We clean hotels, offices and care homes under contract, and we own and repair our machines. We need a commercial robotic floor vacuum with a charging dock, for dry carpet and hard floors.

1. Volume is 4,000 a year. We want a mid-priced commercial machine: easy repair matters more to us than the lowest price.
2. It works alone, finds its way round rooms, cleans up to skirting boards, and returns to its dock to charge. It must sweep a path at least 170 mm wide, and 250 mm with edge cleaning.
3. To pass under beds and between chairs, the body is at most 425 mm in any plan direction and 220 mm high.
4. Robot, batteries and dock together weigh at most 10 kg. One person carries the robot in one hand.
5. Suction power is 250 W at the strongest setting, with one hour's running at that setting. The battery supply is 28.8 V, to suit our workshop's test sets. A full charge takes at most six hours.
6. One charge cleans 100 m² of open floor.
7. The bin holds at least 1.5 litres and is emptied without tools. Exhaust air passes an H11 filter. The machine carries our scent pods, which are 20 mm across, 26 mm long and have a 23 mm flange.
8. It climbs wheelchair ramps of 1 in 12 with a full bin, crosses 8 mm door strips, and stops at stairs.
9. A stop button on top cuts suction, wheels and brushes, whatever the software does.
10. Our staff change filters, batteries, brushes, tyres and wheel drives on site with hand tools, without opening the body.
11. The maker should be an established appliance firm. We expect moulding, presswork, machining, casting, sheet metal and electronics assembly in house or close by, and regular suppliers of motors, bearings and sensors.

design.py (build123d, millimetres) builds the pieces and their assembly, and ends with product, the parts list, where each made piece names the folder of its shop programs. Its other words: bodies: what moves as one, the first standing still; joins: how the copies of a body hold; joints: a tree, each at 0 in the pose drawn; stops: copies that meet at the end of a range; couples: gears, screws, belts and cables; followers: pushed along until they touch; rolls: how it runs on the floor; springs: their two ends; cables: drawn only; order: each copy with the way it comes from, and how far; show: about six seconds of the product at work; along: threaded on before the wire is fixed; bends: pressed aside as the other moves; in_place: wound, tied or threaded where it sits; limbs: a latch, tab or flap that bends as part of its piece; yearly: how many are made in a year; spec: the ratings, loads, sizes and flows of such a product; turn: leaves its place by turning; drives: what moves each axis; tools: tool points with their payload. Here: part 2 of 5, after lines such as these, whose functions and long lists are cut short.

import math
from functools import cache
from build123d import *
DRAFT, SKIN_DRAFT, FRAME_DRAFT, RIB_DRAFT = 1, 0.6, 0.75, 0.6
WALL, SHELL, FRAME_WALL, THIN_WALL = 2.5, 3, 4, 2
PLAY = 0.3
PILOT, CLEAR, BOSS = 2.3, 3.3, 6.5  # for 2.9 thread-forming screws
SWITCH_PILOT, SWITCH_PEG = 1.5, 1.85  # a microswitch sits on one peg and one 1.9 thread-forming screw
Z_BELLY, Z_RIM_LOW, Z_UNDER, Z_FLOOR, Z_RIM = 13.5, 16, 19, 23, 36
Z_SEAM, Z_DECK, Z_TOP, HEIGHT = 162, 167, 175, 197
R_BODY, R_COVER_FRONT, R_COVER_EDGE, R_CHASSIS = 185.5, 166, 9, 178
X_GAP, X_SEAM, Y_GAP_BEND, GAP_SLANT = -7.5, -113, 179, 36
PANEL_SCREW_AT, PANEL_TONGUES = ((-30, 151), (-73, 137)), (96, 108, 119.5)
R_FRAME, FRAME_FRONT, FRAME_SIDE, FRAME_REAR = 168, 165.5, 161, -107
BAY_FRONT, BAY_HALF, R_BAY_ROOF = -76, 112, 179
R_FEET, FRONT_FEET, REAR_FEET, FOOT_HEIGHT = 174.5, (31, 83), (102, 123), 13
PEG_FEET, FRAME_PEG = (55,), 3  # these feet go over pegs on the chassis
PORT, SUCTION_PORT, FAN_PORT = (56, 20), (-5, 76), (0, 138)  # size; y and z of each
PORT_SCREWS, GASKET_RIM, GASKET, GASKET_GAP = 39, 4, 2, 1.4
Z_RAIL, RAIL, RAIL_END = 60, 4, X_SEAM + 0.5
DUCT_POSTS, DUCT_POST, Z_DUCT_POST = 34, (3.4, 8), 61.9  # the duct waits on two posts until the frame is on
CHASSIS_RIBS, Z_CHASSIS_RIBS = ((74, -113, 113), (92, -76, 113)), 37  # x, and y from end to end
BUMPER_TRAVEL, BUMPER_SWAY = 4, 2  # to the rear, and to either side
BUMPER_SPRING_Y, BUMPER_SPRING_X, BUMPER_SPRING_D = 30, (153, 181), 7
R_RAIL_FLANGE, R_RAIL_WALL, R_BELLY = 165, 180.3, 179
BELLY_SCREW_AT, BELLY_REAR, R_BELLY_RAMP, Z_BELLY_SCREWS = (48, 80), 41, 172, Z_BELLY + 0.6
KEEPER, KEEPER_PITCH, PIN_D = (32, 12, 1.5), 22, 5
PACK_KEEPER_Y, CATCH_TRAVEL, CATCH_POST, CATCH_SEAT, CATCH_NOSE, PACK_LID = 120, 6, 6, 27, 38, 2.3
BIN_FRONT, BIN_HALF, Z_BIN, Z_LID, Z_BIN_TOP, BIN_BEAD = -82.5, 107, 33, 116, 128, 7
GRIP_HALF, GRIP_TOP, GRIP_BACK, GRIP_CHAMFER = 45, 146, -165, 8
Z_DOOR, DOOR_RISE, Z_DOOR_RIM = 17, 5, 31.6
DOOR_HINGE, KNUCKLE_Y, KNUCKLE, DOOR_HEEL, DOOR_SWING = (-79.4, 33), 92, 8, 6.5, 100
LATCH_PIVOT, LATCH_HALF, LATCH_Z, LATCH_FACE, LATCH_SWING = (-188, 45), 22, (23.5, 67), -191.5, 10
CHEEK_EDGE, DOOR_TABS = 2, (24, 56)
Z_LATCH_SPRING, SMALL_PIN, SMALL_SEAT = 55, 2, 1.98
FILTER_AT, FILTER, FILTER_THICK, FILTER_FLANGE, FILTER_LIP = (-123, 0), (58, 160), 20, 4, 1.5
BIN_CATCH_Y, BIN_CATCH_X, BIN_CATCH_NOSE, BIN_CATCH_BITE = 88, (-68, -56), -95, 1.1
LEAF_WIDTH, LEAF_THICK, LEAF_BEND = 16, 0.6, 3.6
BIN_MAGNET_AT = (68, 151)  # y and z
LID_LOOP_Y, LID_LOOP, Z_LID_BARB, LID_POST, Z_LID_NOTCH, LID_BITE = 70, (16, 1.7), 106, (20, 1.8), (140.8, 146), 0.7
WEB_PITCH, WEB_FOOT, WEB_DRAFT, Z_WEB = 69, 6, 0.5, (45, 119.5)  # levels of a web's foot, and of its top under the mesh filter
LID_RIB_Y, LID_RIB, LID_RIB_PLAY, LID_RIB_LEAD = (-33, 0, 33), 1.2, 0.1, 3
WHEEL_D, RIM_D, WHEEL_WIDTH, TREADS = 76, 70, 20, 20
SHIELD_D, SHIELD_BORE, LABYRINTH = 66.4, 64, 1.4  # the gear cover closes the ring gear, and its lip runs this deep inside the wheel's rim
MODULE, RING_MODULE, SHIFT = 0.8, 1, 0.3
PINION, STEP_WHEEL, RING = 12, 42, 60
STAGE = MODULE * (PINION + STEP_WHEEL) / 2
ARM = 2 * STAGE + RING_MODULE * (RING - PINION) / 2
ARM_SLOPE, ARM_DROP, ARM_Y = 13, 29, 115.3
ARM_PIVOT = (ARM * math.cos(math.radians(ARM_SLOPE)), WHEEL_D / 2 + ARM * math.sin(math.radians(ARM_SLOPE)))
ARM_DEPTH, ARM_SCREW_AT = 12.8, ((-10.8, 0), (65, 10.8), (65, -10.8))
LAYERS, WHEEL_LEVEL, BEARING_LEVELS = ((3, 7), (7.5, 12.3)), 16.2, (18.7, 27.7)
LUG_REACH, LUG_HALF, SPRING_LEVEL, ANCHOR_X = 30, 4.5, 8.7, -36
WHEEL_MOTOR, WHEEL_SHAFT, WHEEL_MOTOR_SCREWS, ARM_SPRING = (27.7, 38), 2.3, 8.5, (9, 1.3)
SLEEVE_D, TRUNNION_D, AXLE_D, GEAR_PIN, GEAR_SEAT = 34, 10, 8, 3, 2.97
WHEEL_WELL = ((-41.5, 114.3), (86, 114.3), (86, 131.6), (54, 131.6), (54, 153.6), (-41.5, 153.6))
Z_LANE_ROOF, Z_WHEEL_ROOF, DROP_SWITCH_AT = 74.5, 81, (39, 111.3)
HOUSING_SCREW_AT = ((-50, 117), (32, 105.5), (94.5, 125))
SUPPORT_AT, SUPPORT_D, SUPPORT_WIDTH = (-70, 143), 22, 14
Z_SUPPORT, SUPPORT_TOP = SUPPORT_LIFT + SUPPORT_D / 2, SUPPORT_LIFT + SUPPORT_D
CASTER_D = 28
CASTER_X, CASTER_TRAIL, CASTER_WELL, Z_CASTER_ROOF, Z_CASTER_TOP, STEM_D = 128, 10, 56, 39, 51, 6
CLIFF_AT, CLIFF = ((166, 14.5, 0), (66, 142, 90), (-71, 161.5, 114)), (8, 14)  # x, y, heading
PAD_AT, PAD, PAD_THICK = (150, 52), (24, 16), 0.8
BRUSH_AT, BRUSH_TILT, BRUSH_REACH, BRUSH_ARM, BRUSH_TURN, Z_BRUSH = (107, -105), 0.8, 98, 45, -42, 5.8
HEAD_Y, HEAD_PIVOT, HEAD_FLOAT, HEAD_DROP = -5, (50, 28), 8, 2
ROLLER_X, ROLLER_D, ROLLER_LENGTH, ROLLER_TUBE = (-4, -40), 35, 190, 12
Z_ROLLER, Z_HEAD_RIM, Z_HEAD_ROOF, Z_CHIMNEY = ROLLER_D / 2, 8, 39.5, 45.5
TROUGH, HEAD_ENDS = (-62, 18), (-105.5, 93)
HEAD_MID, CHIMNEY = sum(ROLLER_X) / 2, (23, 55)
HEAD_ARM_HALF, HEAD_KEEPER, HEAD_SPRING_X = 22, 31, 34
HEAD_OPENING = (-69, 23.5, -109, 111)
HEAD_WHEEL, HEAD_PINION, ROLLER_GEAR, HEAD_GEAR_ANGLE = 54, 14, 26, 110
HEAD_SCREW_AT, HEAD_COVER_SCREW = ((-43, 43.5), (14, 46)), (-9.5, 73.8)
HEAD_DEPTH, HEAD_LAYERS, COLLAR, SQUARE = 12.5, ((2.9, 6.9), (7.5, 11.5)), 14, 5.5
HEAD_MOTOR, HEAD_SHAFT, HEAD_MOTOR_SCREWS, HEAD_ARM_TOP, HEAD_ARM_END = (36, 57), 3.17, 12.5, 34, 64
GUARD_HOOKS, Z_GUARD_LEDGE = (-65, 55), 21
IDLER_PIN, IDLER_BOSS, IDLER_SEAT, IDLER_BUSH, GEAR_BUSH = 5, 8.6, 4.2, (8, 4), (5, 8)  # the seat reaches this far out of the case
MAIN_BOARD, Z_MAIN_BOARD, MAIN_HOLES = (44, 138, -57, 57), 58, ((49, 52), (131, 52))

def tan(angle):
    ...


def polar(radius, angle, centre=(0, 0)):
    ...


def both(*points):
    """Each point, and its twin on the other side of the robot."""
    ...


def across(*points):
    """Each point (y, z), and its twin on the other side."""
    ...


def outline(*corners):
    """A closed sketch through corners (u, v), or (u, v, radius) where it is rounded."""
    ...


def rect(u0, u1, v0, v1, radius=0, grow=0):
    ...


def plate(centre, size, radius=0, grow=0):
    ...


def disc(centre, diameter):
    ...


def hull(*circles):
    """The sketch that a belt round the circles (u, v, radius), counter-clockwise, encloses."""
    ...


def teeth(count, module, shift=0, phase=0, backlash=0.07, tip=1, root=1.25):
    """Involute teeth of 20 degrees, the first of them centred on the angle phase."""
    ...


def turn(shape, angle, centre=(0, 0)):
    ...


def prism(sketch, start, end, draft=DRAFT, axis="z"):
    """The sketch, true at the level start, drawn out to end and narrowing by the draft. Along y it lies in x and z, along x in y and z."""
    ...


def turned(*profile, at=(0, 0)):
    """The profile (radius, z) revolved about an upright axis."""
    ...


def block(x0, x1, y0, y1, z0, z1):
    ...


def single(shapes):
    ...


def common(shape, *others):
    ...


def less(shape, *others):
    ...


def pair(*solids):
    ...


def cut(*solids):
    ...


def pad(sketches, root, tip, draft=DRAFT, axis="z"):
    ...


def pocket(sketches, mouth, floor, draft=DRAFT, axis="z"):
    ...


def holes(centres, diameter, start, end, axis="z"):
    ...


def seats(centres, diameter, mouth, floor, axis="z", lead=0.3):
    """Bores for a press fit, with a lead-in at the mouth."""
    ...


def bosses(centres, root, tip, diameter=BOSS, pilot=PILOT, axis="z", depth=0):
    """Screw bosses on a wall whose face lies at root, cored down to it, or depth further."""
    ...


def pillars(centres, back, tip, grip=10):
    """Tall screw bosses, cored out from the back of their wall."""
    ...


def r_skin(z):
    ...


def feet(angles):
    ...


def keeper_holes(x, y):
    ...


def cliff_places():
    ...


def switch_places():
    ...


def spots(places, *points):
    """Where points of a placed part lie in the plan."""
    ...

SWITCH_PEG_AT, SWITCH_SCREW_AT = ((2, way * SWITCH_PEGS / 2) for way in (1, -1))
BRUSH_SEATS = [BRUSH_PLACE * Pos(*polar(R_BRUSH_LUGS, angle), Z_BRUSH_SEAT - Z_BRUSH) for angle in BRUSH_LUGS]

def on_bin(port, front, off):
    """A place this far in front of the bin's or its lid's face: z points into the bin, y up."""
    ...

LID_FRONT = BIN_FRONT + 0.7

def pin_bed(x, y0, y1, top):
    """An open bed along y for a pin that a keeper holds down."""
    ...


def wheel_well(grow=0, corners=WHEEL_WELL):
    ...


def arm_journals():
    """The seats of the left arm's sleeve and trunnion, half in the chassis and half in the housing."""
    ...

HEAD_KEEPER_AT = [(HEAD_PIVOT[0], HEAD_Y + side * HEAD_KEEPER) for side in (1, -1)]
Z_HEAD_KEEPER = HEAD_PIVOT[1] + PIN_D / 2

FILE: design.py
def make_chassis():
    caster, (support_x, support_y), z_pivot = (CASTER_X, 0), SUPPORT_AT, ARM_PIVOT[1]
    support = (SUPPORT_D + 3, SUPPORT_WIDTH + 1)
    sides = lambda inset, start, end: prism(rect(X_SEAM + inset, X_GAP - inset, -200, 200), start, end)
    r_rim = R_BODY + 0.2
    with BuildPart() as chassis:
        pad(disc((0, 0), 2 * R_CHASSIS), Z_FLOOR, Z_UNDER)
        add(prism(rect(X_SEAM, 200, -200, 200), Z_FLOOR, Z_UNDER), mode=Mode.INTERSECT)
        # the black rim under the side panels
        lower = turned((R_CHASSIS - 1, Z_FLOOR), (R_CHASSIS - 1, Z_UNDER), (r_rim - 3.4, Z_UNDER), (r_rim - 3, Z_RIM_LOW + 0.5), (r_rim - 0.3, Z_RIM_LOW + 0.5, 1.2), (r_rim, Z_FLOOR))
        upper = common(turned((R_FRAME + 3, Z_FLOOR), (r_rim, Z_FLOOR), (R_BODY, Z_RIM), (R_FRAME + 3.3, Z_RIM)), sides(0, Z_FLOOR, Z_RIM))
        add([common(lower, sides(0, Z_FLOOR, Z_RIM_LOW)), less(upper, common(prism(disc((0, 0), 2 * (R_BODY - SHELL)), Z_RIM, Z_FLOOR), sides(SHELL, Z_RIM, Z_FLOOR)))])
        pad([turn(rect(R_BODY - 6, R_BODY - SHELL - 0.1, -1, 1), side * angle) for angle in PANEL_TONGUES for side in (1, -1)], Z_FLOOR, Z_RIM + 3, RIB_DRAFT)
        pad([turn(rect(R_BODY - 5, R_BODY - 1.5, -1.1, 1.1), side * angle) for angle in PANEL_TONGUES for side in (1, -1)], Z_FLOOR, Z_RIM, RIB_DRAFT)
        pocket(rect(-200, BAY_FRONT - 2, 1.9 - BAY_HALF, BAY_HALF - 1.9), Z_FLOOR, Z_UNDER, 0)
        pocket([rect(*HEAD_OPENING, 3)] + [plate((178, side * BUMPER_SPRING_Y), (12, 13 + 2 * BUMPER_SWAY)) for side in (1, -1)], Z_FLOOR, Z_UNDER, 0)
        # wells for the drive wheels, the support wheels and the caster
        add(pair(prism(wheel_well(WALL), Z_UNDER, z_pivot), prism(plate(SUPPORT_AT, support, 1, WALL), Z_UNDER, SUPPORT_TOP + 4.5)))
        add(pair(*(prism(rect(support_x - 7, support_x + 7, support_y + way * support[1] / 2, support_y + way * (support[1] / 2 + 3.4), 1), Z_UNDER, Z_SUPPORT - 4.5) for way in (1, -1))))
        r = CASTER_WELL / 2
        add(turned((0, Z_UNDER), (r + WALL, Z_UNDER), (r + WALL - 0.5, Z_CASTER_ROOF + FRAME_WALL, 4), (6.3, Z_CASTER_ROOF + FRAME_WALL), (6, Z_CASTER_TOP), (0, Z_CASTER_TOP), at=caster))
        pad([rect(x - 1.2, x + 1.2, y0, y1) for x, y0, y1 in CHASSIS_RIBS], Z_FLOOR, Z_CHASSIS_RIBS, RIB_DRAFT)
        pillars(both(*HOUSING_SCREW_AT), Z_UNDER, z_pivot)
        pillars(both(*MAIN_HOLES), Z_UNDER, Z_MAIN_BOARD)
        cut(*pair(prism(wheel_well(), Z_UNDER, z_pivot), prism(plate(SUPPORT_AT, support, 1), Z_UNDER, SUPPORT_TOP + 2), *arm_journals()))
        cut(turned((0, Z_UNDER), (r, Z_UNDER), (r - 0.5, Z_CASTER_ROOF, 1.5), (STEM_D / 2 + 0.6, Z_CASTER_ROOF), (STEM_D / 2 + 0.1, Z_CASTER_ROOF + 0.5), (STEM_D / 2 + 0.1, Z_CASTER_TOP), (0, Z_CASTER_TOP), at=caster))
        for side in (1, -1):
            holes([(support_x, Z_SUPPORT)], GEAR_PIN - 0.05, side * (support_y - 13), side * (support_y + 13), "y")
        # beds for the head's pin, and a peg for its spring
        pad([plate(at, (10.5, 14)) for at in HEAD_KEEPER_AT], Z_FLOOR, Z_HEAD_KEEPER)
        bosses([hole for at in HEAD_KEEPER_AT for hole in keeper_holes(*at)], Z_FLOOR, Z_HEAD_KEEPER, depth=1.5)
        cut(pin_bed(HEAD_PIVOT[0], HEAD_Y - HEAD_KEEPER - 4.3, HEAD_Y + HEAD_KEEPER + 4.3, Z_HEAD_KEEPER))
        pocket([plate(at, (6.5, 10)) for at in HEAD_KEEPER_AT], Z_UNDER, Z_FLOOR - 0.5)
        pad(disc((HEAD_SPRING_X, HEAD_Y), 4.4), Z_FLOOR, Z_FLOOR + 3, 5)
        # cradles for the bumper's springs, pegs and screw holes for its switches
        seat = BUMPER_SPRING_X[0]
        pad([rect(seat - 2, seat + 8, side * BUMPER_SPRING_Y - 6, side * BUMPER_SPRING_Y + 6) for side in (1, -1)], Z_FLOOR, Z_FLOOR + 9)
        pocket([rect(seat - 0.05, seat + 10, side * BUMPER_SPRING_Y - 4, side * BUMPER_SPRING_Y + 4) for side in (1, -1)], Z_FLOOR + 9, Z_FLOOR, RIB_DRAFT)
        pad([disc(at, SWITCH_PEG) for at in spots(switch_places(), SWITCH_PEG_AT)], Z_FLOOR, Z_FLOOR + 4, 0)
        holes(spots(switch_places(), SWITCH_SCREW_AT), SWITCH_PILOT, Z_UNDER, Z_FLOOR)
        for place in BRUSH_SEATS:
            bosses(spots([place], (0, 0)), Z_FLOOR, place.position.Z)
        bosses(both(BELLY_SCREW_AT), Z_FLOOR, Z_FLOOR + 11, depth=FRAME_WALL)
        # pegs that lead the frame on, and the duct's posts
        r = FRAME_PEG / 2
        add([turned((0, Z_FLOOR), (r, Z_FLOOR), (r - 0.05, Z_FLOOR + 4), (0.6, Z_FLOOR + 7), (0, Z_FLOOR + 7), at=at) for at in feet(PEG_FEET)])
        pad([plate((HEAD_OPENING[0] - DUCT_POST[0] / 2, SUCTION_PORT[0] + way * DUCT_POSTS), DUCT_POST) for way in (1, -1)], Z_FLOOR, Z_DUCT_POST, RIB_DRAFT)
        holes(feet(FRONT_FEET + REAR_FEET), CLEAR, Z_UNDER, Z_FLOOR)
        holes([BRUSH_AT], 14, Z_UNDER, Z_FLOOR)
        cut(*(prism(plate((0, 0), CLIFF, grow=0.1), 0, -FRAME_WALL, 0).moved(place) for place in cliff_places()))
        pocket([plate((x - PAD[0] / 2 + 1.6, y), (7, 12), 1) for x, y in both(PAD_AT)], Z_FLOOR, Z_UNDER, 0)  # the pads' receptacles are drawn out through these
    return chassis.part


def make_bottom_cover():
    edge = [(BELLY_REAR, 0), (BELLY_REAR, 112), (88, 112), (88, 133), (56, 133), (56, 157), (12, 157), (12, 200), (200, 200)]
    posts = feet(FRONT_FEET) + both(BELLY_SCREW_AT)
    with BuildPart() as cover:
        # its edge is a ramp up to the bumper, and no screw's head stands below it
        add(turned((0, Z_BELLY), (R_BELLY_RAMP, Z_BELLY), (R_BELLY, Z_RIM_LOW - 0.9), (R_BELLY + 0.05, Z_RIM_LOW), (0, Z_RIM_LOW)))
        add(prism(outline(*edge[1:], *((x, -y) for x, y in edge[:0:-1])), Z_RIM_LOW, Z_BELLY), mode=Mode.INTERSECT)
        # posts that guide the bumper, and ribs that bear on the chassis
        pad([disc(at, BOSS) for at in posts] + [disc((CASTER_X, 0), CASTER_WELL + 4)], Z_RIM_LOW, Z_UNDER, 0)
        pad([plate((x, 0), (1.6, 150)) for x in (50, 72, 92)] + [plate(at, (40, 1.6)) for at in both((72, 90))], Z_RIM_LOW, Z_UNDER)
        holes(posts, CLEAR, Z_BELLY, Z_UNDER)
        cut(*(turned((0, Z_BELLY), (2.95, Z_BELLY), (2.9, Z_BELLY_SCREWS + 0.25), (CLEAR / 2, Z_BELLY_SCREWS + 1.5), (0, Z_BELLY_SCREWS + 1.5), at=at) for at in posts))
        pocket([disc((CASTER_X, 0), CASTER_WELL), disc(BRUSH_AT, 16)], Z_UNDER, Z_BELLY)
        cut(*(prism(plate((0, 0), CLIFF, 1, 1.5), 0, -10, 0).moved(place) for place in cliff_places()[:4]))
        pocket([plate((x + way * (PAD[0] / 2 - PAD_THICK + 0.1), y), (2 * PAD_THICK + 0.2, PAD[1] + 0.4)) for x, y in both(PAD_AT) for way in (1, -1)], Z_RIM_LOW, Z_BELLY, 0)
    return cover.part


def make_keeper():
    with BuildPart() as keeper:
        with BuildSketch():
            RectangleRounded(*KEEPER[:2], 3)
            with Locations(*keeper_holes(0, 0)):
                Circle(CLEAR / 2, mode=Mode.SUBTRACT)
        extrude(amount=KEEPER[2])
    return keeper.part


# ---------------------------------------------------------------- dust bin

def bin_sketch(z, inset=0, grip=None, front=BIN_FRONT, proud=0):
    """The bin's plan at a level: the rear of the round between the seams, and a box that reaches into the bay."""
    lean = inset + (z - Z_RIM) * tan(SKIN_DRAFT)
    r, wing, half, front = R_BODY - lean + proud, X_SEAM - 0.6 - lean, BIN_HALF - lean, front - lean
    tip = math.sqrt(r * r - wing * wing) - 2
    corners = [(-math.sqrt(r * r - tip * tip), tip), (wing, tip), (wing, half), (front, half)]
    corners += [(x, -y) for x, y in corners[::-1]]
    edges = [Edge.make_line(a, b) for a, b in zip(corners, corners[1:])] + [Edge.make_three_point_arc(corners[-1], (-r, 0), corners[0])]
    sketch = Face(Wire(edges))
    return sketch if grip is None else sketch.cut(rect(-200, GRIP_BACK, -GRIP_HALF, GRIP_HALF, grow=grip)).faces()[0]


SPIGOT, Z_LID_RIM, Z_FILTER = WALL + 0.7, Z_LID + 0.7, Z_BIN_TOP + GASKET_GAP
X_LID_LOOP, X_LID_POST = BIN_FRONT - 0.55, GRIP_BACK + SPIGOT + 0.2  # the faces that their barbs stand on
X_LID_NOTCH = GRIP_BACK + WALL + (Z_LID_NOTCH[0] - Z_LID_RIM) * tan(RIB_DRAFT)


def grip_chamfer(inset):
    r, top = r_skin(Z_LID) - inset, Z_LID - inset / 2
    ring = turned((r + 1, top - GRIP_CHAMFER - 1.5), (r + 9, top - GRIP_CHAMFER - 1.5), (r + 9, top + 3), (r - 7, top + 3))
    return common(ring, prism(rect(-220, -150, -GRIP_HALF - inset, GRIP_HALF + inset), top + 3, top - 12))


def bin_room():
    lower = less(prism(bin_sketch(Z_BIN, WALL), Z_BIN, Z_LID - WALL, SKIN_DRAFT), grip_chamfer(WALL + 0.4))
    return single(lower.fuse(prism(bin_sketch(Z_LID, SPIGOT + THIN_WALL, SPIGOT + THIN_WALL), Z_LID - WALL, Z_BIN_TOP - WALL)))


def bin_webs():
    """A web on each side of the inlet braces the flat front against the vacuum, so that it stays on its gaskets."""
    foot, middle = Z_WEB[0], SUCTION_PORT[0]
    side = outline((BIN_FRONT, foot), (BIN_FRONT - WEB_FOOT, foot), (-R_BODY, Z_LID - GRIP_CHAMFER), (-R_BODY, Z_BIN_TOP), (BIN_FRONT, Z_BIN_TOP))
    walls = [prism(rect(-200, 0, y - WALL / 2, y + WALL / 2), Z_BIN_TOP, Z_BIN, WEB_DRAFT) for y in (middle - WEB_PITCH / 2, middle + WEB_PITCH / 2)]
    return [common(wall, prism(side, -BIN_HALF, BIN_HALF, 0, "y")) for wall in walls]


def filter_window():
    return prism(plate(FILTER_AT, FILTER, 2, 0.15), Z_BIN_TOP, Z_WEB[1], 0)


def bin_inlet():
    return prism(plate(SUCTION_PORT, PORT, 4), BIN_FRONT + 5, BIN_FRONT - 6, 0, "x")


def latch_pocket():
    return prism(outline((-LATCH_HALF - 0.4, Z_BIN - 5), (LATCH_HALF + 0.4, Z_BIN - 5), (LATCH_HALF + 0.4, LATCH_Z[1] + 0.6, 5), (-LATCH_HALF - 0.4, LATCH_Z[1] + 0.6, 5)), -184, -195, -DRAFT, "x")

def make_bin():
    x, z = DOOR_HINGE
    with BuildPart() as bin_:
        pad(bin_sketch(Z_BIN), Z_BIN, Z_LID, SKIN_DRAFT)
        bead = turned((0, Z_BIN), (R_BODY + 0.9, Z_BIN), (R_BODY + 0.7, Z_BIN + BIN_BEAD - 2), (R_BODY - 1, Z_BIN + BIN_BEAD + 1), (0, Z_BIN + BIN_BEAD + 1))
        add(common(bead, prism(rect(-200, X_SEAM - 3, -200, 200), Z_BIN, Z_LID)))
        pad(bin_sketch(Z_LID, SPIGOT, SPIGOT), Z_LID, Z_BIN_TOP)
        cut(grip_chamfer(0))
        # the cheeks round the latch
        cheeks = prism(outline((-LATCH_HALF - 4.6, Z_BIN), (LATCH_HALF + 4.6, Z_BIN), (LATCH_HALF + 4.1, LATCH_Z[1] + 4.6, 8), (-LATCH_HALF - 4.1, LATCH_Z[1] + 4.6, 8)), -180, -195, 0, "x")
        cheeks = common(cheeks, prism(rect(LATCH_FACE + 0.3, -170, -40, 40), Z_BIN, Z_LID))
        add(less(cheeks.fillet(CHEEK_EDGE, cheeks.faces().sort_by(Axis.X)[0].edges().sort_by(Axis.Z)[1:]), latch_pocket()))
        pad(disc((0, Z_LATCH_SPRING), 3.6), -184, -r_skin(Z_LATCH_SPRING) - 1.2, 5, "x")
        pad([plate(at, (2, 4)) for at in across((8, Z_BIN + 3))], -184, LATCH_FACE + THIN_WALL, DRAFT, "x")  # the latch rests on these
        cut(less(bin_room(), *bin_webs()))
        # barbs for the lid's loops, and a sprung post that drops into its notch
        face, nose, (lip, top) = X_LID_LOOP - 0.5, X_LID_NOTCH - LID_BITE, Z_LID_NOTCH
        barb = outline((face, Z_LID_BARB), (X_LID_LOOP + LID_BITE, Z_LID_BARB), (X_LID_LOOP + LID_BITE, Z_LID_BARB + 0.6), (face, Z_LID_BARB + 4.5))
        add(pair(prism(barb, LID_LOOP_Y - LID_LOOP[0] / 4, LID_LOOP_Y + LID_LOOP[0] / 4, 0, "y")))
        post = outline((X_LID_POST, Z_BIN_TOP), (X_LID_POST + LID_POST[1], Z_BIN_TOP), (X_LID_POST + LID_POST[1] - 0.3, top - 0.3), (X_LID_POST + 0.2, top - 0.3),
                       (nose, lip + 1.3), (nose, lip + LID_BITE + 0.03), (X_LID_POST, lip + X_LID_NOTCH - X_LID_POST + 0.03))
        pad(post, -LID_POST[0] / 2, LID_POST[0] / 2, 0, "y")
        # the filter's window, inlet, rails and knuckles for the door
        cut(filter_window(), bin_inlet())
        # the groove tapers as the frame's rail does, and the catches press its upper rib down on the rail's whole length
        ends, half = (X_SEAM - 1.5, BIN_FRONT - 1.5), lambda x: RAIL / 2 - (BAY_FRONT - x) * tan(RIB_DRAFT)
        rails = [outline(*((x, Z_RAIL + way * (half(x) + play)) for x in ends), *((x, Z_RAIL + way * (RAIL / 2 + 2.4)) for x in ends[::-1])) for way, play in ((1, 0), (-1, 0.1))]
        add(pair(*(prism(rail, BIN_HALF - 1, BIN_HALF + 3.2, DRAFT, "y") for rail in rails)))
        lug = outline((BIN_FRONT - 1, z), (x - 2.8, z), (x - 2.6, z - 2.8, 2.2), (x + 2.6, z - 2.8, 2.2), (x + 2.8, z), (x + 2.6, z + 2.8, 2.2), (BIN_FRONT - 1, z + 3))
        add(pair(*(prism(lug, KNUCKLE_Y + way * (KNUCKLE / 2 + PLAY), KNUCKLE_Y + way * (KNUCKLE / 2 + 4.3), 0, "y") for way in (1, -1))))
        holes([DOOR_HINGE], SMALL_SEAT, -BIN_HALF, BIN_HALF, "y")
        holes([LATCH_PIVOT], SMALL_SEAT, -30, 30, "y")
    return bin_.part


def lid_form(inset=0):
    """The lid's front stands further forward than the bin's, as the bay's wall leans away."""
    return prism(bin_sketch(Z_LID, inset, front=LID_FRONT), Z_LID_RIM - bool(inset), Z_SEAM - inset, SKIN_DRAFT)


def lid_port():
    return prism(plate(FAN_PORT, PORT, 4), BIN_FRONT + 5, BIN_FRONT - 5, 0, "x")


def lid_recesses():
    """The windows of the lid's loops, the magnet's socket, and the notch for the bin's post, which is formed through the port."""
    window = rect(LID_LOOP_Y - LID_LOOP[0] / 4 - 0.2, LID_LOOP_Y + LID_LOOP[0] / 4 + 0.2, Z_LID_BARB - 0.03, Z_LID_BARB + 7)
    return [*pair(prism(window, X_LID_LOOP, BIN_FRONT + 45, 0, "x")), prism(disc(BIN_MAGNET_AT, 6.1), X_BIN_MAGNET, BIN_FRONT + 45, 0, "x"),
            prism(rect(-LID_POST[0] / 2 - 0.5, LID_POST[0] / 2 + 0.5, *Z_LID_NOTCH), X_LID_NOTCH - 1, BIN_FRONT, 0, "x")]


X_BIN_MAGNET = LID_FRONT - 4.3  # its axis points at the Hall switch, 5 mm away

# The catch is a leaf on the deck with a round nose between flanks of 45 degrees
LEAF_NOSE_R = LEAF_BEND + LEAF_THICK
LEAF_DIP = Z_DECK - Z_SEAM + BIN_CATCH_BITE + (LEAF_NOSE_R - LEAF_THICK / 2) * math.sqrt(2) - LEAF_NOSE_R
LEAF_PATH = [(BIN_CATCH_X[1] + 5, LEAF_THICK / 2), (BIN_CATCH_NOSE + LEAF_DIP + LEAF_THICK / 2, LEAF_THICK / 2), (BIN_CATCH_NOSE, -LEAF_DIP), (BIN_CATCH_NOSE - 5.5, 5.5 - LEAF_DIP)]


def make_bin_lid():
    under = Z_SEAM - WALL
    with BuildPart() as lid:
        add(lid_form())
        chamfer(lid.edges().group_by(Axis.Z)[-1].sort_by(Axis.X)[-1], 1.5)
        cut(lid_form(WALL))
        # the grip: a pocket behind the rear wall, whose lip the fingers hook
        add(common(prism(rect(-200, GRIP_BACK, -GRIP_HALF, GRIP_HALF, grow=WALL), Z_LID_RIM, Z_SEAM - 1, -RIB_DRAFT), lid_form(1), block(-200, 0, -60, 60, Z_LID_RIM, Z_SEAM)))
        cut(common(prism(rect(-200, GRIP_BACK, -GRIP_HALF, GRIP_HALF), Z_LID, under, RIB_DRAFT), lid_form(WALL)))
        cut(prism(outline((-GRIP_HALF + 0.3, Z_LID), (GRIP_HALF - 0.3, Z_LID), (GRIP_HALF - 0.8, GRIP_TOP, 5), (-GRIP_HALF + 0.8, GRIP_TOP, 5)), -195, -172, 0, "x"))
        # loops that snap on to the bin, ribs that hold the filter down, a block for the magnet and grooves for the catches
        for end in (Z_LID_BARB - 5, Z_LID + 10):
            pad([plate(at, LID_LOOP[::-1]) for at in both((X_LID_LOOP + LID_LOOP[1] / 2, LID_LOOP_Y))], Z_LID_RIM, end, RIB_DRAFT)
        (x, _), (u, v) = FILTER_AT, (size / 2 + FILTER_FLANGE - 1.5 for size in FILTER)
        pad([plate(at, (2, 10)) for at in both((x - u, 50), (x + u, 50))] + [plate(at, (10, 2)) for at in both((x, v))], under + 0.5, Z_FILTER + FILTER_LIP, RIB_DRAFT)
        pad(plate((X_BIN_MAGNET + 0.3, BIN_MAGNET_AT[0]), (3.6, 9)), under + 0.5, BIN_MAGNET_AT[1] - 4.5, RIB_DRAFT)
        # under vacuum the front rests on the bin's spigot by these ribs, which have a lead-in
        wall, spigot = LID_FRONT - WALL, BIN_FRONT - SPIGOT - (Z_LID - Z_RIM) * tan(SKIN_DRAFT)
        crest = [(spigot + LID_RIB_PLAY - (z - Z_LID) * tan(DRAFT), z) for z in (Z_LID_RIM + LID_RIB_LEAD, under + 0.5)]
        rib = prism(outline((wall, Z_LID_RIM), *crest, (wall, under + 0.5)), -BIN_HALF, BIN_HALF, 0, "y")
        add([common(prism(plate((wall, y), (10, LID_RIB)), Z_LID_RIM, Z_SEAM, -WEB_DRAFT), rib) for y in LID_RIB_Y])
        cut(*lid_recesses())
        nose, half, deep = BIN_CATCH_NOSE, BIN_CATCH_BITE + LEAF_NOSE_R * (math.sqrt(2) - 1), BIN_CATCH_BITE + 0.1
        groove = outline((nose - half, Z_SEAM), (nose - half + deep, Z_SEAM - deep), (nose + half - deep, Z_SEAM - deep), (nose + half, Z_SEAM))
        cut(*pair(prism(groove, BIN_CATCH_Y - 9, BIN_CATCH_Y + 9, 0, "y")), lid_port())
    return lid.part


def make_bin_door():
    x, z = DOOR_HINGE

    def tray(inset):
        low = Z_DOOR + inset
        side = outline((-200, 40), (-200, low + DOOR_RISE * 1.3), (-140, low, 60), (0, low), (0, 40))
        return common(prism(bin_sketch(Z_RIM, inset * 1.4), Z_DOOR_RIM, low), prism(side, -200, 200, 0, "y"))

    with BuildPart() as door:
        add(tray(0))
        # thumb tabs on both sides of the latch
        add(pair(common(prism(disc((0, 0), 2 * R_BODY + 3), Z_DOOR_RIM, Z_DOOR_RIM - WALL, 10), prism(rect(-200, -150, *DOOR_TABS), Z_DOOR_RIM, Z_DOOR))))
        cut(tray(WALL))
        pad(rect(LATCH_FACE + 2.5, -184, -15, 15), Z_DOOR_RIM, Z_DOOR_RIM - WALL)  # the lip that the latch holds
        # the knuckles' heels meet the bin's front when the door is open
        along, out = polar(1, DOOR_SWING)
        heel = z + (x - BIN_FRONT + DOOR_HEEL * along) / out
        lug = outline((BIN_FRONT - 1, Z_DOOR_RIM), (BIN_FRONT - 1, Z_DOOR_RIM - 3), (x + DOOR_HEEL, Z_DOOR_RIM - 2.8, 1.5), (x + DOOR_HEEL + 0.2, Z_DOOR_RIM), (x + DOOR_HEEL, heel),
                      (x + 1, z + 2.6), (x - 2.4, z + 2.6, 2.2), (x - 2.6, Z_DOOR_RIM))
        add(pair(prism(lug, KNUCKLE_Y - KNUCKLE / 2, KNUCKLE_Y + KNUCKLE / 2, 0, "y")))
        holes([DOOR_HINGE], SMALL_PIN + 0.2, -BIN_HALF, BIN_HALF, "y")
    return door.part


def make_door_gasket():
    with BuildPart() as gasket:
        pad(bin_sketch(Z_RIM, 0.2), 0, 2, 0)
        pocket(bin_sketch(Z_RIM, 3.5), 0, 2, 0)
    return gasket.part


def make_lid_gasket():
    with BuildPart() as gasket:
        pad(bin_sketch(Z_LID, 0.5, 0.5), 0, 1, 0)
        pocket(bin_sketch(Z_LID, SPIGOT - 0.1, SPIGOT - 0.1), 0, 1, 0)
    return gasket.part


def make_filter_gasket():
    with BuildPart() as gasket:
        pad(plate((0, 0), FILTER, 2, FILTER_FLANGE), 0, GASKET, 0)
        pocket(plate((0, 0), FILTER, 2, 0.8), 0, GASKET, 0)
    return gasket.part


def make_latch():
    (x, z), (low, top), back = LATCH_PIVOT, LATCH_Z, LATCH_FACE + THIN_WALL
    with BuildPart() as latch:
        pad(outline((-LATCH_HALF, low, 1.5), (LATCH_HALF, low, 1.5), (LATCH_HALF, top, 4.6), (-LATCH_HALF, top, 4.6)), back, LATCH_FACE, DRAFT, "x")
        fillet(latch.edges().group_by(Axis.X)[0], 0.8)
        # eyes, the hook with its lead-in and a ramp that draws the door on to its gasket, and a peg for the spring
        eye = outline((back - 0.5, z - 7), (x + 2.8, z - 2, 2), (x + 2.8, z + 2, 2), (back - 0.5, z + 7))
        add(pair(prism(eye, LATCH_HALF - 3.2, LATCH_HALF - 0.2, 0, "y")))
        lip = Z_DOOR_RIM - WALL
        pad(outline((back - 0.5, lip), (back + 1.4, lip - 0.03), (back + 3, lip - 0.8), (back + 3, lip - 1.2), (back - 0.5, low + 0.6)), -14, 14, 0, "y")
        pad(disc((0, Z_LATCH_SPRING), 3.6), back - 0.5, back + 1, 5, "x")
        holes([LATCH_PIVOT], SMALL_PIN + 0.2, -30, 30, "y")
    return latch.part


def make_bin_catch():
    with BuildPart() as catch:
        pad(strip_section(LEAF_PATH, LEAF_THICK, LEAF_BEND), -LEAF_WIDTH / 2, LEAF_WIDTH / 2, 0, "y")
        holes([(x, 0) for x in BIN_CATCH_X], CLEAR, 0, LEAF_THICK)
    return catch.part


FLAP_PLANE = on_bin(SUCTION_PORT, BIN_FRONT, -WALL)


def make_inlet_flap():
    with BuildPart() as flap:
        with BuildSketch(FLAP_PLANE):
            with Locations((0, 3)):
                RectangleRounded(PORT[0] + 8, PORT[1] + 14, 3)
        extrude(amount=1)
    return flap.part


def make_port_gasket():
    with BuildPart() as gasket:
        with BuildSketch():
            RectangleRounded(PORT[0] + 2 * GASKET_RIM, PORT[1] + 2 * GASKET_RIM, 4 + GASKET_RIM)
            RectangleRounded(*PORT, 4, mode=Mode.SUBTRACT)
        extrude(amount=GASKET)
    return gasket.part


# ---------------------------------------------------------------- drive wheels
# An arm's pieces lie with x from the motor to the axle, and z outward along the axles. The closed train is greased for life.

LUG_ANGLE = 90 + ARM_SLOPE
CASE_PARTING = 4


def arm_sketch(grow=0):
    end, middle = 17.5 + grow, 20.6 + grow
    return hull((0, 0, end), (STAGE, 0, middle), (2 * STAGE, 0, middle), (ARM, 0, end), (2 * STAGE, 0, middle), (STAGE, 0, middle))


def make_left_gear_case():
    hook, inner = polar(LUG_REACH, LUG_ANGLE), THIN_WALL + 0.5
    with BuildPart() as case:
        pad(arm_sketch(), CASE_PARTING, 0, RIB_DRAFT)
        pad(arm_sketch(), CASE_PARTING, ARM_DEPTH, RIB_DRAFT)
        pad(turn(rect(10, LUG_REACH + LUG_HALF, -LUG_HALF, LUG_HALF, LUG_HALF - 0.2), LUG_ANGLE), CASE_PARTING, 0, RIB_DRAFT)
        pocket(arm_sketch(-1.9), ARM_DEPTH, inner, RIB_DRAFT)
        pad(disc((0, 0), SLEEVE_D), 0, -8, RIB_DRAFT)
        pocket(disc((0, 0), WHEEL_MOTOR[0] + 0.5), -8, 0, RIB_DRAFT)
        bosses([hook], CASE_PARTING, SPRING_LEVEL + 4.3, 5.9, depth=2)
        bosses(ARM_SCREW_AT, inner, ARM_DEPTH - 2.6)
        pad(disc((ARM, 0), 13), inner, LAYERS[0][1] + 0.3)
        seats([(ARM, 0)], AXLE_D - 0.05, 1.4, ARM_DEPTH)
        holes([(ARM, 0)], 11.3, 0, 1.4)
        seats([(STAGE, 0), (2 * STAGE, 0)], GEAR_SEAT, inner, 0)  # the pins stop flush on the press's plate
        holes([(0, 0)], 10.1, 0, inner)
        holes(both((0, WHEEL_MOTOR_SCREWS)), 2.8, 0, inner)
    return case.part


def make_right_gear_case():
    with BuildPart() as case:
        add(mirror(make_left_gear_case(), Plane.XZ, mode=Mode.PRIVATE))
    return case.part


def make_gear_cover():
    top = ARM_DEPTH + WALL
    with BuildPart() as cover:
        pad([arm_sketch(-0.1), disc((ARM, 0), SHIELD_D)], ARM_DEPTH, top)
        lip = WHEEL_LEVEL + LABYRINTH
        add(turned((SHIELD_BORE / 2, top), (SHIELD_D / 2 - 0.1, top), (SHIELD_D / 2 - 0.15, lip), (SHIELD_BORE / 2 + 0.05, lip), at=(ARM, 0)))
        pad(disc((0, 0), TRUNNION_D), top, top + 4.5, RIB_DRAFT)
        pocket(disc((0, 0), 5), ARM_DEPTH, top + 2)
        pad(disc((ARM, 0), 10.5), top, BEARING_LEVELS[0], RIB_DRAFT)
        pad([disc(at, 8.8) for at in ARM_SCREW_AT], ARM_DEPTH, ARM_DEPTH - 2.6)
        # thrust faces for the two gears
        pad(disc((STAGE, 0), 7), ARM_DEPTH, LAYERS[1][1] + 0.1)
        pad(disc((2 * STAGE, 0), 19), ARM_DEPTH, LAYERS[1][0] + GEAR_FACE + 0.2)
        pocket([disc(at, 6.2) for at in ARM_SCREW_AT], top, ARM_DEPTH - 0.1)
        holes(ARM_SCREW_AT, CLEAR, ARM_DEPTH - 2.6, top)
        seats([(STAGE, 0)], GEAR_PIN + 0.05, LAYERS[1][1] + 0.1, top)
        holes([(2 * STAGE, 0)], 15.7, LAYERS[1][0], top)
        seats([(ARM, 0)], AXLE_D + 0.05, ARM_DEPTH, BEARING_LEVELS[0])
    return cover.part


GEAR_FACE, GEAR_BORE = 4, GEAR_PIN + 0.2


def gear_web(count):
    """Cores a wheel out between its hub and its rim, from both faces."""
    rim = MODULE * (count - 2.5) - 5.5
    cut(turned((7, 0), (rim / 2, 0), (rim / 2 - 0.2, 0.9), (7.2, 0.9)), turned((8.5, GEAR_FACE), (rim / 2, GEAR_FACE), (rim / 2 - 0.2, GEAR_FACE - 0.9), (8.7, GEAR_FACE - 0.9)))


def motor_pinion(shaft):
    with BuildPart() as pinion:
        pad(teeth(PINION, MODULE, SHIFT), 0, GEAR_FACE, 0)
        seats([(0, 0)], shaft - 0.09, 0, GEAR_FACE)
    return pinion.part


def make_wheel_pinion():
    return motor_pinion(WHEEL_SHAFT)


def make_roller_pinion():
    return motor_pinion(HEAD_SHAFT)


def make_step_gear():
    top = LAYERS[1][1] - LAYERS[0][0]
    with BuildPart() as gear:
        pad(teeth(STEP_WHEEL, MODULE, -SHIFT, 180 / STEP_WHEEL), 0, GEAR_FACE, 0)
        pad(teeth(PINION, MODULE, SHIFT), GEAR_FACE, top, 0)
        gear_web(STEP_WHEEL)
        holes([(0, 0)], GEAR_BORE, 0, top)
    return gear.part


WHEEL_WEB, PINION_FACE = (9, 11.5), 7.5
PINION_TOP = WHEEL_LEVEL + WHEEL_WEB[0] - 0.4 - LAYERS[1][0]


def make_final_gear():
    journal, top = PINION_TOP - PINION_FACE, PINION_TOP
    with BuildPart() as gear:
        pad(teeth(STEP_WHEEL, MODULE, -SHIFT, 180 / STEP_WHEEL), 0, GEAR_FACE, 0)
        pad(disc((0, 0), 15.45), GEAR_FACE, journal)
        pad(teeth(PINION, RING_MODULE, SHIFT), journal, top, 0)
        pocket(disc((0, 0), 11.4), 0, journal - 2.2)
        pad(disc((0, 0), 7), journal - 2, LAYERS[0][0] - 0.2 - LAYERS[1][0])
        for end in (-5, top):
            pocket(disc((0, 0), GEAR_PIN + 0.1), journal, end, -RIB_DRAFT)
    return gear.part


def make_wheel():
    r, (inner, outer), (seat, far_seat) = RIM_D / 2, WHEEL_WEB, (level - WHEEL_LEVEL for level in BEARING_LEVELS)
    with BuildPart() as wheel:
        add(turned((0, 0), (r - 0.15, 0), (r, inner), (r - 0.25, WHEEL_WIDTH), (r - WALL, WHEEL_WIDTH), (r - WALL - 0.2, outer), (0, outer)))
        pocket(teeth(RING, RING_MODULE, SHIFT, backlash=-0.1, tip=1.25, root=0.75), 0, inner, 0)
        pocket(disc((0, 0), SHIELD_D + 0.7), 0, LABYRINTH + 0.4)
        add(turned((0, seat), (10.3, seat), (10.5, inner), (10.5, outer), (10.3, far_seat + 5), (0, far_seat + 5)))
        pad([turn(rect(10, r - WALL + 0.5, -0.8, 0.8), 60 * k) for k in range(6)], outer, outer + 5, RIB_DRAFT)
        seats([(0, 0)], 15.91, seat, seat + 5, lead=0.5)
        seats([(0, 0)], 15.91, far_seat + 5, far_seat, lead=0.5)
        pocket(disc((0, 0), 14.3), far_seat, seat + 5, 2)
    return wheel.part


def make_tyre():
    r, middle = WHEEL_D / 2, WHEEL_WIDTH / 2
    with BuildPart() as tyre:
        add(turned((RIM_D / 2 + 0.02, 0.5), (r, 0.5, 1), (r, WHEEL_WIDTH - 0.5, 1), (RIM_D / 2 + 0.02, WHEEL_WIDTH - 0.5)))
        for edge, inner, offset in ((0, middle - 1, 0.25), (WHEEL_WIDTH, middle + 1, 0.75)):
            pocket([turn(rect(r - 1.4, r + 2, -2, 2), (k + offset) * 360 / TREADS + ARM_SLOPE) for k in range(TREADS)], edge, inner, 0)
    return tyre.part


AXLE_HEAD, AXLE_GROOVE, AXLE_END = (11, 0.1, 1.4), BEARING_LEVELS[1] + 5.05, 35.4  # the head: across, from and to


def make_axle():
    r, (head, start, end) = AXLE_D / 2, AXLE_HEAD
    with BuildPart() as axle:
        add(turned((0, start), (head / 2, start), (head / 2, end), (r, end), (r, AXLE_GROOVE), (3, AXLE_GROOVE), (3, AXLE_GROOVE + 0.8), (r, AXLE_GROOVE + 0.8),  # groove for DIN 6799 6
                   (r, AXLE_END - 0.4), (r - 0.4, AXLE_END), (0, AXLE_END)))
    return axle.part


def lug_face(lean, z):
    """Where the face of the arm's lug that leads in the way of its lean crosses a level."""
    return ARM_PIVOT[0] + (z - ARM_PIVOT[1]) * tan(lean) + math.copysign(LUG_HALF / math.cos(math.radians(lean)), lean)


DROP_SWITCH = Pos(*DROP_SWITCH_AT, Z_LANE_ROOF)  # the lug presses it as the wheel hangs free
Z_ANCHOR = Z_LANE_ROOF + 11


def housing_form(inset=0):
    low = ARM_PIVOT[1] - bool(inset)
    lanes = prism(wheel_well(WALL - 0.6 - inset), low, Z_LANE_ROOF - inset, RIB_DRAFT)
    hump = common(prism(disc((0, WHEEL_D / 2), 2 * (Z_WHEEL_ROOF - inset) - WHEEL_D), 120, 160, 0, "y"),
                  prism(rect(-30, 30, ARM_Y + 13.3 + inset, WHEEL_WELL[-1][1] + 1 - inset), Z_LANE_ROOF - inset - 1, Z_WHEEL_ROOF + 1))
    return single(lanes.fuse(hump))


def make_left_wheel_housing():
    z, (peg, screw) = ARM_PIVOT[1], spots([DROP_SWITCH], SWITCH_PEG_AT, SWITCH_SCREW_AT)
    with BuildPart() as housing:
        add(housing_form())
        pad(hull((*screw, 3.6), (*peg, 3.6)), Z_LANE_ROOF, z, -RIB_DRAFT)
        pocket(hull((*screw, 1.6), (screw[0], screw[1] + 2.5, 1.6)), Z_LANE_ROOF - 4.5, z, -RIB_DRAFT)
        pad([hull((x, y, 4.5), (x + u, y + v, 4.5)) for (x, y), (u, v) in zip(HOUSING_SCREW_AT, ((6, 0.5), (0, 7), (-7, 0)))], z, z + WALL)
        cut(housing_form(WALL), *arm_journals())
        holes(HOUSING_SCREW_AT, CLEAR, z, z + WALL)
        # the ends of this slot stop the arm's lug
        pocket(rect(lug_face(-ARM_DROP, Z_LANE_ROOF), lug_face(0, Z_LANE_ROOF) + 0.03, ARM_Y - 0.2, ARM_Y + 13.6), Z_LANE_ROOF, Z_LANE_ROOF - WALL, 0)
        bosses([(ANCHOR_X, ARM_Y + SPRING_LEVEL)], Z_LANE_ROOF, Z_ANCHOR, 5.9)
        pad(disc(peg, SWITCH_PEG), Z_LANE_ROOF, Z_LANE_ROOF + 4, 0)
        holes([screw], SWITCH_PILOT, Z_LANE_ROOF, Z_LANE_ROOF - 5)
    return housing.part


def make_right_wheel_housing():
    with BuildPart() as housing:
        add(mirror(make_left_wheel_housing(), Plane.XZ, mode=Mode.PRIVATE))
    return housing.part


def coil(outer, wire, length):
    with BuildPart() as spring:
        with BuildSketch():
            Circle(outer / 2)
            Circle(outer / 2 - wire, mode=Mode.SUBTRACT)
        extrude(amount=length)
    return spring.part


WHEEL_SPRING_ENDS = ((ANCHOR_X + 3.1, Z_ANCHOR - 5), (ARM_PIVOT[0] - 3.1, ARM_PIVOT[1] + LUG_REACH))
# outer diameter, wire, fitted length; then active coils and free length
# Both lengths of the wheel spring, fitted and free, lie between its two posts. Its drawn-out loops go round the posts, and add 12 to each.
SPRINGS = {"wheel": (*ARM_SPRING, math.dist(*WHEEL_SPRING_ENDS), 44, 70),
           "bumper": (BUMPER_SPRING_D, 0.5, BUMPER_SPRING_X[1] - BUMPER_SPRING_X[0], 10, 35),
           "head": (7, 0.7, HEAD_ARM_TOP - WALL - Z_FLOOR, 3, 12),
           "catch": (3.6, 0.4, CATCH_SEAT - CATCH_POST - 3, 14, 23),
           "latch": (4.8, 0.3, -LATCH_FACE - THIN_WALL - r_skin(Z_LATCH_SPRING), 3, 8)}


def make_wheel_spring():
    return coil(*SPRINGS["wheel"][:3])


def make_bumper_spring():
    return coil(*SPRINGS["bumper"][:3])


def make_head_spring():
    return coil(*SPRINGS["head"][:3])


def make_catch_spring():
    return coil(*SPRINGS["catch"][:3])


def make_latch_spring():
    return coil(*SPRINGS["latch"][:3])


# ---------------------------------------------------------------- caster and support wheels

Z_CASTER, Z_FORK, Z_FORK_RIM, Z_SKID, SKID_ANGLE = CASTER_D / 2, 32, 21, 3.5, 22


def small_wheel(diameter):
    r, half = diameter / 2, SUPPORT_WIDTH / 2
    side = [(GEAR_BORE / 2, half), (4, half), (4.3, 1.5), (r - 3.8, 1.5), (r - 3.5, half), (r - 0.3, half, 1.5)]
    with BuildPart() as wheel:
        add(turned(*side, (r, 0), *((p[0], -p[1], *p[2:]) for p in side[::-1])))
        for way in (1, -1):
            pocket([turn(rect(r - 0.9, r + 2, -0.9, 0.9), 30 * k + 15) for k in range(12)], way * half, way * 1.5)
    return wheel.part


def make_roller_wheel():
    return small_wheel(CASTER_D)


def make_support_wheel():
    return small_wheel(SUPPORT_D)


def make_caster_fork():
    """Its cheeks are skids, which lift the small wheel on to a sill."""
    r, top, gap = CASTER_WELL / 2 - 1, Z_FORK + WALL, SUPPORT_WIDTH / 2 + 0.4
    cheek = outline((-CASTER_TRAIL - 8, top - 1), (-CASTER_TRAIL - 5, Z_SKID, 4), (-3, Z_SKID, 8), (r, Z_SKID + (r + 3) * tan(SKID_ANGLE)), (r, top - 1))
    with BuildPart() as fork:
        add(turned((0, Z_FORK), (r - 1.9, Z_FORK, 1), (r - 1.7, Z_FORK_RIM), (r, Z_FORK_RIM), (r - 0.2, top, 2.5), (6, top), (5.9, Z_CASTER_ROOF), (0, Z_CASTER_ROOF)))
        add(pair(common(prism(cheek, 0, 20, 0, "y"), prism(rect(-30, 30, gap - 0.2, gap + 3.5), top, 0, RIB_DRAFT), prism(disc((0, 0), 2 * r - 2), top, 0, RIB_DRAFT))))
        seats([(0, 0)], STEM_D - 0.05, Z_FORK, Z_CASTER_ROOF)
        holes([(-CASTER_TRAIL, Z_CASTER)], GEAR_PIN - 0.05, -20, 20, "y")
    return fork.part


STEM_HEAD, STEM_GROOVE, STEM_END = (9, Z_FORK - 1.5, Z_FORK), Z_CASTER_TOP + 0.15, Z_CASTER_TOP + 3


def make_caster_stem():
    r, (head, start, end) = STEM_D / 2, STEM_HEAD
    with BuildPart() as stem:
        add(turned((0, start), (head / 2, start), (head / 2, end), (r, end), (r, STEM_GROOVE), (2, STEM_GROOVE), (2, STEM_GROOVE + 0.8), (r, STEM_GROOVE + 0.8),  # groove for DIN 6799 4
                   (r, STEM_END - 0.4), (r - 0.4, STEM_END), (0, STEM_END)))
    return stem.part


# ---------------------------------------------------------------- side brush

BRUSH_SOCKET, TUFT_ROOT = (4.8, 13), 30


def make_tuft():
    """A bundle of nylon bristles that droops to the floor and fans out."""
    drop = 1 - Z_BRUSH
    under = [(BRUSH_ARM + 3, 1.3), (62, -0.6), (80, drop + 1.5), (BRUSH_REACH, drop)]
    over = [(r, z + 2 - (r - BRUSH_ARM - 3) / 55) for r, z in under[::-1]]
    with BuildPart() as tuft:
        pad(outline((TUFT_ROOT, 1.3), *under, *over, (TUFT_ROOT, 3.3)), -6, 6, 0, "y")
        add(prism(outline((TUFT_ROOT - 1, -1.3), (BRUSH_ARM + 3, -1.3), (BRUSH_REACH, -4.5), (BRUSH_REACH, 4.5), (BRUSH_ARM + 3, 1.3), (TUFT_ROOT - 1, 1.3)), -10, 10, 0), mode=Mode.INTERSECT)
    return tuft.part


def make_brush_hub():
    with BuildPart() as hub:
        add(turned((0, 0), (12, 0), (11.6, 6, 3), (6, 6), (5.8, BRUSH_SOCKET[1]), (0, BRUSH_SOCKET[1])))
        pad([turn(outline((8, -3.8), (BRUSH_ARM, -2.7), (BRUSH_ARM, 2.7), (8, 3.8)), 120 * k) for k in range(3)], 0, 4.6, 3)
        pocket(plate((0, 0), (6, 6)), BRUSH_SOCKET[1], BRUSH_SOCKET[0], 0)
        pocket(disc((0, 0), 6.6), 0, 2.6)
        holes([(0, 0)], CLEAR, 0, BRUSH_SOCKET[0])
        cut(*(turn(make_tuft(), 120 * k) for k in range(3)))
    return hub.part


# ---------------------------------------------------------------- brush head

def crossing(a, ra, b, rb):
    """The upper point that lies ra from a and rb from b."""
    span = math.dist(a, b)
    heading = math.degrees(math.atan2(b[1] - a[1], b[0] - a[0]))
    return polar(ra, heading + math.degrees(math.acos((ra ** 2 + span ** 2 - rb ** 2) / (2 * ra * span))), a)

FRONT_ROLLER, REAR_ROLLER = ((x, Z_ROLLER) for x in ROLLER_X)
HEAD_GEAR = polar(MODULE * (HEAD_PINION + ROLLER_GEAR) / 2, HEAD_GEAR_ANGLE, FRONT_ROLLER)
IDLER = crossing(REAR_ROLLER, MODULE * ROLLER_GEAR, HEAD_GEAR, MODULE * (HEAD_PINION + ROLLER_GEAR) / 2)
HEAD_MOTOR_AT = polar(MODULE * (PINION + HEAD_WHEEL) / 2, 90, HEAD_GEAR)
HEAD_MOTOR_HOLES = [(HEAD_MOTOR_AT[0] + way * HEAD_MOTOR_SCREWS, HEAD_MOTOR_AT[1]) for way in (1, -1)]
Y_GEARS = HEAD_ENDS[1]
Y_HEAD_COVER = Y_GEARS + HEAD_DEPTH + WALL
ROLLER_ENDS = (HEAD_Y - ROLLER_LENGTH / 2, HEAD_Y + ROLLER_LENGTH / 2)


def trough(inset=0):
    (rear, front), low, top = TROUGH, Z_HEAD_RIM - bool(inset), Z_HEAD_ROOF - inset
    section = outline((rear + inset, low), (front - inset, low), (front - inset - 0.5, top, 19.5 - inset), (rear + inset + 0.5, top, 19.5 - inset))
    ends = prism(rect(-100, 100, HEAD_ENDS[0] + inset, Y_GEARS - 1.8 if inset else 120), low, top + 1, RIB_DRAFT)
    return common(prism(section, -120, Y_GEARS, 0, "y"), ends)


def head_arm(inset=0, low=Z_HEAD_RIM):
    return prism(rect(TROUGH[1] + 0.3 if inset else 10, HEAD_ARM_END - inset, HEAD_Y - HEAD_ARM_HALF + inset, HEAD_Y + HEAD_ARM_HALF - inset), HEAD_ARM_TOP - min(inset, WALL), low, -RIB_DRAFT)


def collar_notches(y0, y1):
    half = COLLAR / 2 + 0.1
    return [prism(outline((x - half - 0.2, Z_HEAD_RIM - 1), (x + half + 0.2, Z_HEAD_RIM - 1), (x + half, Z_ROLLER + half), (x - half, Z_ROLLER + half)), y0, y1, 0, "y") for x in ROLLER_X]


def post_core():
    """Hollows the tall front post under its screw."""
    x, z = HEAD_SCREW_AT[1]
    return prism(outline((x - 1.6, z - 12.5), (x + 1.6, z - 17), (x + 1.6, z - 4), (x - 1.6, z - 4)), Y_GEARS, Y_GEARS - 10.5, DRAFT, "y")


def idler_room():
    return prism(disc(IDLER, IDLER_BOSS + 0.3), Y_GEARS, Y_GEARS - 2.5, 0, "y")


def make_head_housing():
    (x, z), (rear, front) = HEAD_PIVOT, TROUGH
    tail = z + (Z_FLOOR - z + (HEAD_ARM_END - x) * math.sin(math.radians(HEAD_FLOAT))) / math.cos(math.radians(HEAD_FLOAT))
    with BuildPart() as head:
        add(trough())
        # the arm: its heel stops it on the chassis as it drops, and its tail as it floats up
        heel = [(u, Z_FLOOR + (x - u) * tan(HEAD_DROP)) for u in (5, 30)]
        add(common(head_arm(), prism(outline(*heel, (x, Z_FLOOR + 0.9), (HEAD_ARM_END + 1, tail + 0.07), (HEAD_ARM_END + 1, 40), (5, 40)), -50, 50, 0, "y")))
        pad(rect(front - 2, front + 0.3, HEAD_Y - HEAD_ARM_HALF, HEAD_Y + HEAD_ARM_HALF), Z_FLOOR + 2, Z_HEAD_RIM, RIB_DRAFT)
        gusset = prism(outline((-5, HEAD_ARM_TOP - 1), (44, HEAD_ARM_TOP - 1), (6, Z_HEAD_ROOF - 0.3), (-5, Z_HEAD_ROOF - 0.3)), -50, 50, 0, "y")
        add([common(gusset, prism(plate((20, HEAD_Y + way * (HEAD_ARM_HALF - 1.6)), (80, 2.4)), HEAD_ARM_TOP - 2, Z_HEAD_ROOF)) for way in (1, -1)])
        pad(plate((HEAD_MID, HEAD_Y), CHIMNEY, 4), Z_HEAD_ROOF - 1, Z_CHIMNEY, RIB_DRAFT)
        pad([rect(rear + way, front - way, y - 6, y + 6) for y in GUARD_HOOKS for way in (-1.3,)], Z_HEAD_RIM, Z_GUARD_LEDGE, RIB_DRAFT)
        for sx, sz in HEAD_SCREW_AT:
            post = prism(outline((sx - 3.5, Z_ROLLER), (sx + 3.5, Z_ROLLER), (sx + 3.1, sz + 3.2, 2.9), (sx - 3.1, sz + 3.2, 2.9)), 70, Y_GEARS, 0, "y")
            add(common(post, prism(rect(-100, 100, Y_GEARS - 12.5, 120), Z_HEAD_RIM, 50)))
        cut(trough(WALL), head_arm(3.2), post_core(), idler_room(), *collar_notches(-120, HEAD_ENDS[0] + 4), *collar_notches(Y_GEARS - 3, 120))
        pocket(plate((HEAD_MID, HEAD_Y), CHIMNEY, 4, -WALL + 0.2), Z_HEAD_ROOF - WALL - 1, Z_CHIMNEY, RIB_DRAFT)
        pad(disc((HEAD_SPRING_X, HEAD_Y), 4.4), HEAD_ARM_TOP - 1, HEAD_ARM_TOP - WALL - 2.5, 5)
        holes([HEAD_PIVOT], PIN_D - 0.05, -50, 50, "y")
        holes(HEAD_SCREW_AT, PILOT, Y_GEARS, Y_GEARS - 11, "y")
    return head.part


def head_case_sketch(grow=0):
    small = MODULE * (ROLLER_GEAR + 2) / 2 + 2.9 + grow
    return hull((*REAR_ROLLER, small), (*FRONT_ROLLER, small), (*HEAD_SCREW_AT[1], 8.4 + grow), (*HEAD_MOTOR_AT, 19.5 + grow), (*HEAD_SCREW_AT[0], 8 + grow))


def make_head_gear_case():
    """The closed train is greased for life, and every gear turns in a sintered bush."""
    inner, rim = Y_GEARS + WALL, Y_GEARS + HEAD_DEPTH
    with BuildPart() as case:
        pad(head_case_sketch(), Y_GEARS, rim, RIB_DRAFT, "y")
        pocket(head_case_sketch(-1.9), rim, inner, RIB_DRAFT, "y")
        pad([disc(at, COLLAR) for at in (FRONT_ROLLER, REAR_ROLLER)], Y_GEARS, Y_GEARS - 1.8, 0, "y")
        bosses(HEAD_SCREW_AT, inner, rim, axis="y")
        pocket([disc(at, CLEAR) for at in HEAD_SCREW_AT], Y_GEARS, rim, -RIB_DRAFT, "y")
        bosses([HEAD_COVER_SCREW], inner, rim, axis="y")
        pocket(disc(HEAD_COVER_SCREW, PILOT + 0.25), rim, inner, RIB_DRAFT, "y")
        seats([FRONT_ROLLER, REAR_ROLLER], 10.91, inner, Y_GEARS - 2, "y")
        seats([HEAD_GEAR], GEAR_SEAT, inner, Y_GEARS, "y")
        # the big wheel passes over the idler, so its pin is stout and stands in a long boss
        pad(disc(IDLER, IDLER_BOSS), Y_GEARS, Y_GEARS - IDLER_SEAT - 0.9, DRAFT, "y")
        seats([IDLER], IDLER_PIN - 0.05, inner, Y_GEARS - IDLER_SEAT, "y")
        holes([HEAD_MOTOR_AT], 13.1, Y_GEARS, inner, "y")
        holes(HEAD_MOTOR_HOLES, CLEAR, Y_GEARS, inner, "y")
    return case.part


def make_head_gear_cover():
    rim = Y_GEARS + HEAD_DEPTH
    with BuildPart() as cover:
        pad(head_case_sketch(-0.1), rim, rim + WALL, DRAFT, "y")
        pad(disc(REAR_ROLLER, 9), rim, Y_GEARS + HEAD_LAYERS[0][1] + PLAY, DRAFT, "y")
        pocket(disc(REAR_ROLLER, 5.6), Y_GEARS + HEAD_LAYERS[0][1], rim, DRAFT, "y")
        outward = (Vector(*IDLER) - Vector(*HEAD_GEAR)).normalized()
        pad(disc(tuple(Vector(*IDLER) + outward * 8.6)[:2], 3.2), rim, Y_GEARS + HEAD_LAYERS[0][1] + 0.2, DRAFT, "y")  # keeps the idler on its pin
        pad(disc(HEAD_GEAR, 8), rim, Y_GEARS + HEAD_LAYERS[1][1] + 0.2, DRAFT, "y")
        seats([HEAD_GEAR], GEAR_PIN + 0.05, Y_GEARS + HEAD_LAYERS[1][1] + 0.2, rim + WALL, "y")
        holes([*HEAD_SCREW_AT, HEAD_COVER_SCREW], CLEAR, rim, rim + WALL, "y")
    return cover.part


def make_head_gear():
    top = HEAD_LAYERS[1][1] - HEAD_LAYERS[0][0] + 0.1
    with BuildPart() as gear:
        pad(teeth(HEAD_WHEEL, MODULE, -SHIFT, 180 / HEAD_WHEEL), 0, GEAR_FACE, 0)
        pad(teeth(HEAD_PINION, MODULE, backlash=0.12), GEAR_FACE, top, 0)
        gear_web(HEAD_WHEEL)
        holes([(0, 0)], GEAR_BORE + 0.2, 0, top)
        seats([(0, 0)], GEAR_BUSH[0] - 0.07, 0, GEAR_BUSH[1])
    return gear.part


def make_idler_gear():
    with BuildPart() as gear:
        pad(teeth(ROLLER_GEAR, MODULE, tip=0.95), 0, GEAR_FACE, 0)
        seats([(0, 0)], IDLER_BUSH[0] - 0.08, 0, GEAR_FACE)
    return gear.part


def make_roller_gear():
    shoulder = Y_GEARS + HEAD_LAYERS[0][1] - ROLLER_ENDS[1] - PLAY
    with BuildPart() as gear:
        pad(teeth(ROLLER_GEAR, MODULE, tip=0.95), 0, GEAR_FACE, 0)
        pad(disc((0, 0), 7.85), GEAR_FACE, shoulder, 0)
        # the square drive is short and ends in a taper, so that a roller can be tilted off it
        pad(plate((0, 0), (SQUARE, SQUARE)), shoulder, shoulder + 2.3, 0)
        pad(plate((0, 0), (SQUARE, SQUARE)), shoulder + 2.3, shoulder + 6.5, 12)
        pocket(disc((0, 0), 4.2), 0, shoulder - 1.8)
        pocket(disc((0, 0), 2.6), shoulder - 2, shoulder + 3.5)
    return gear.part
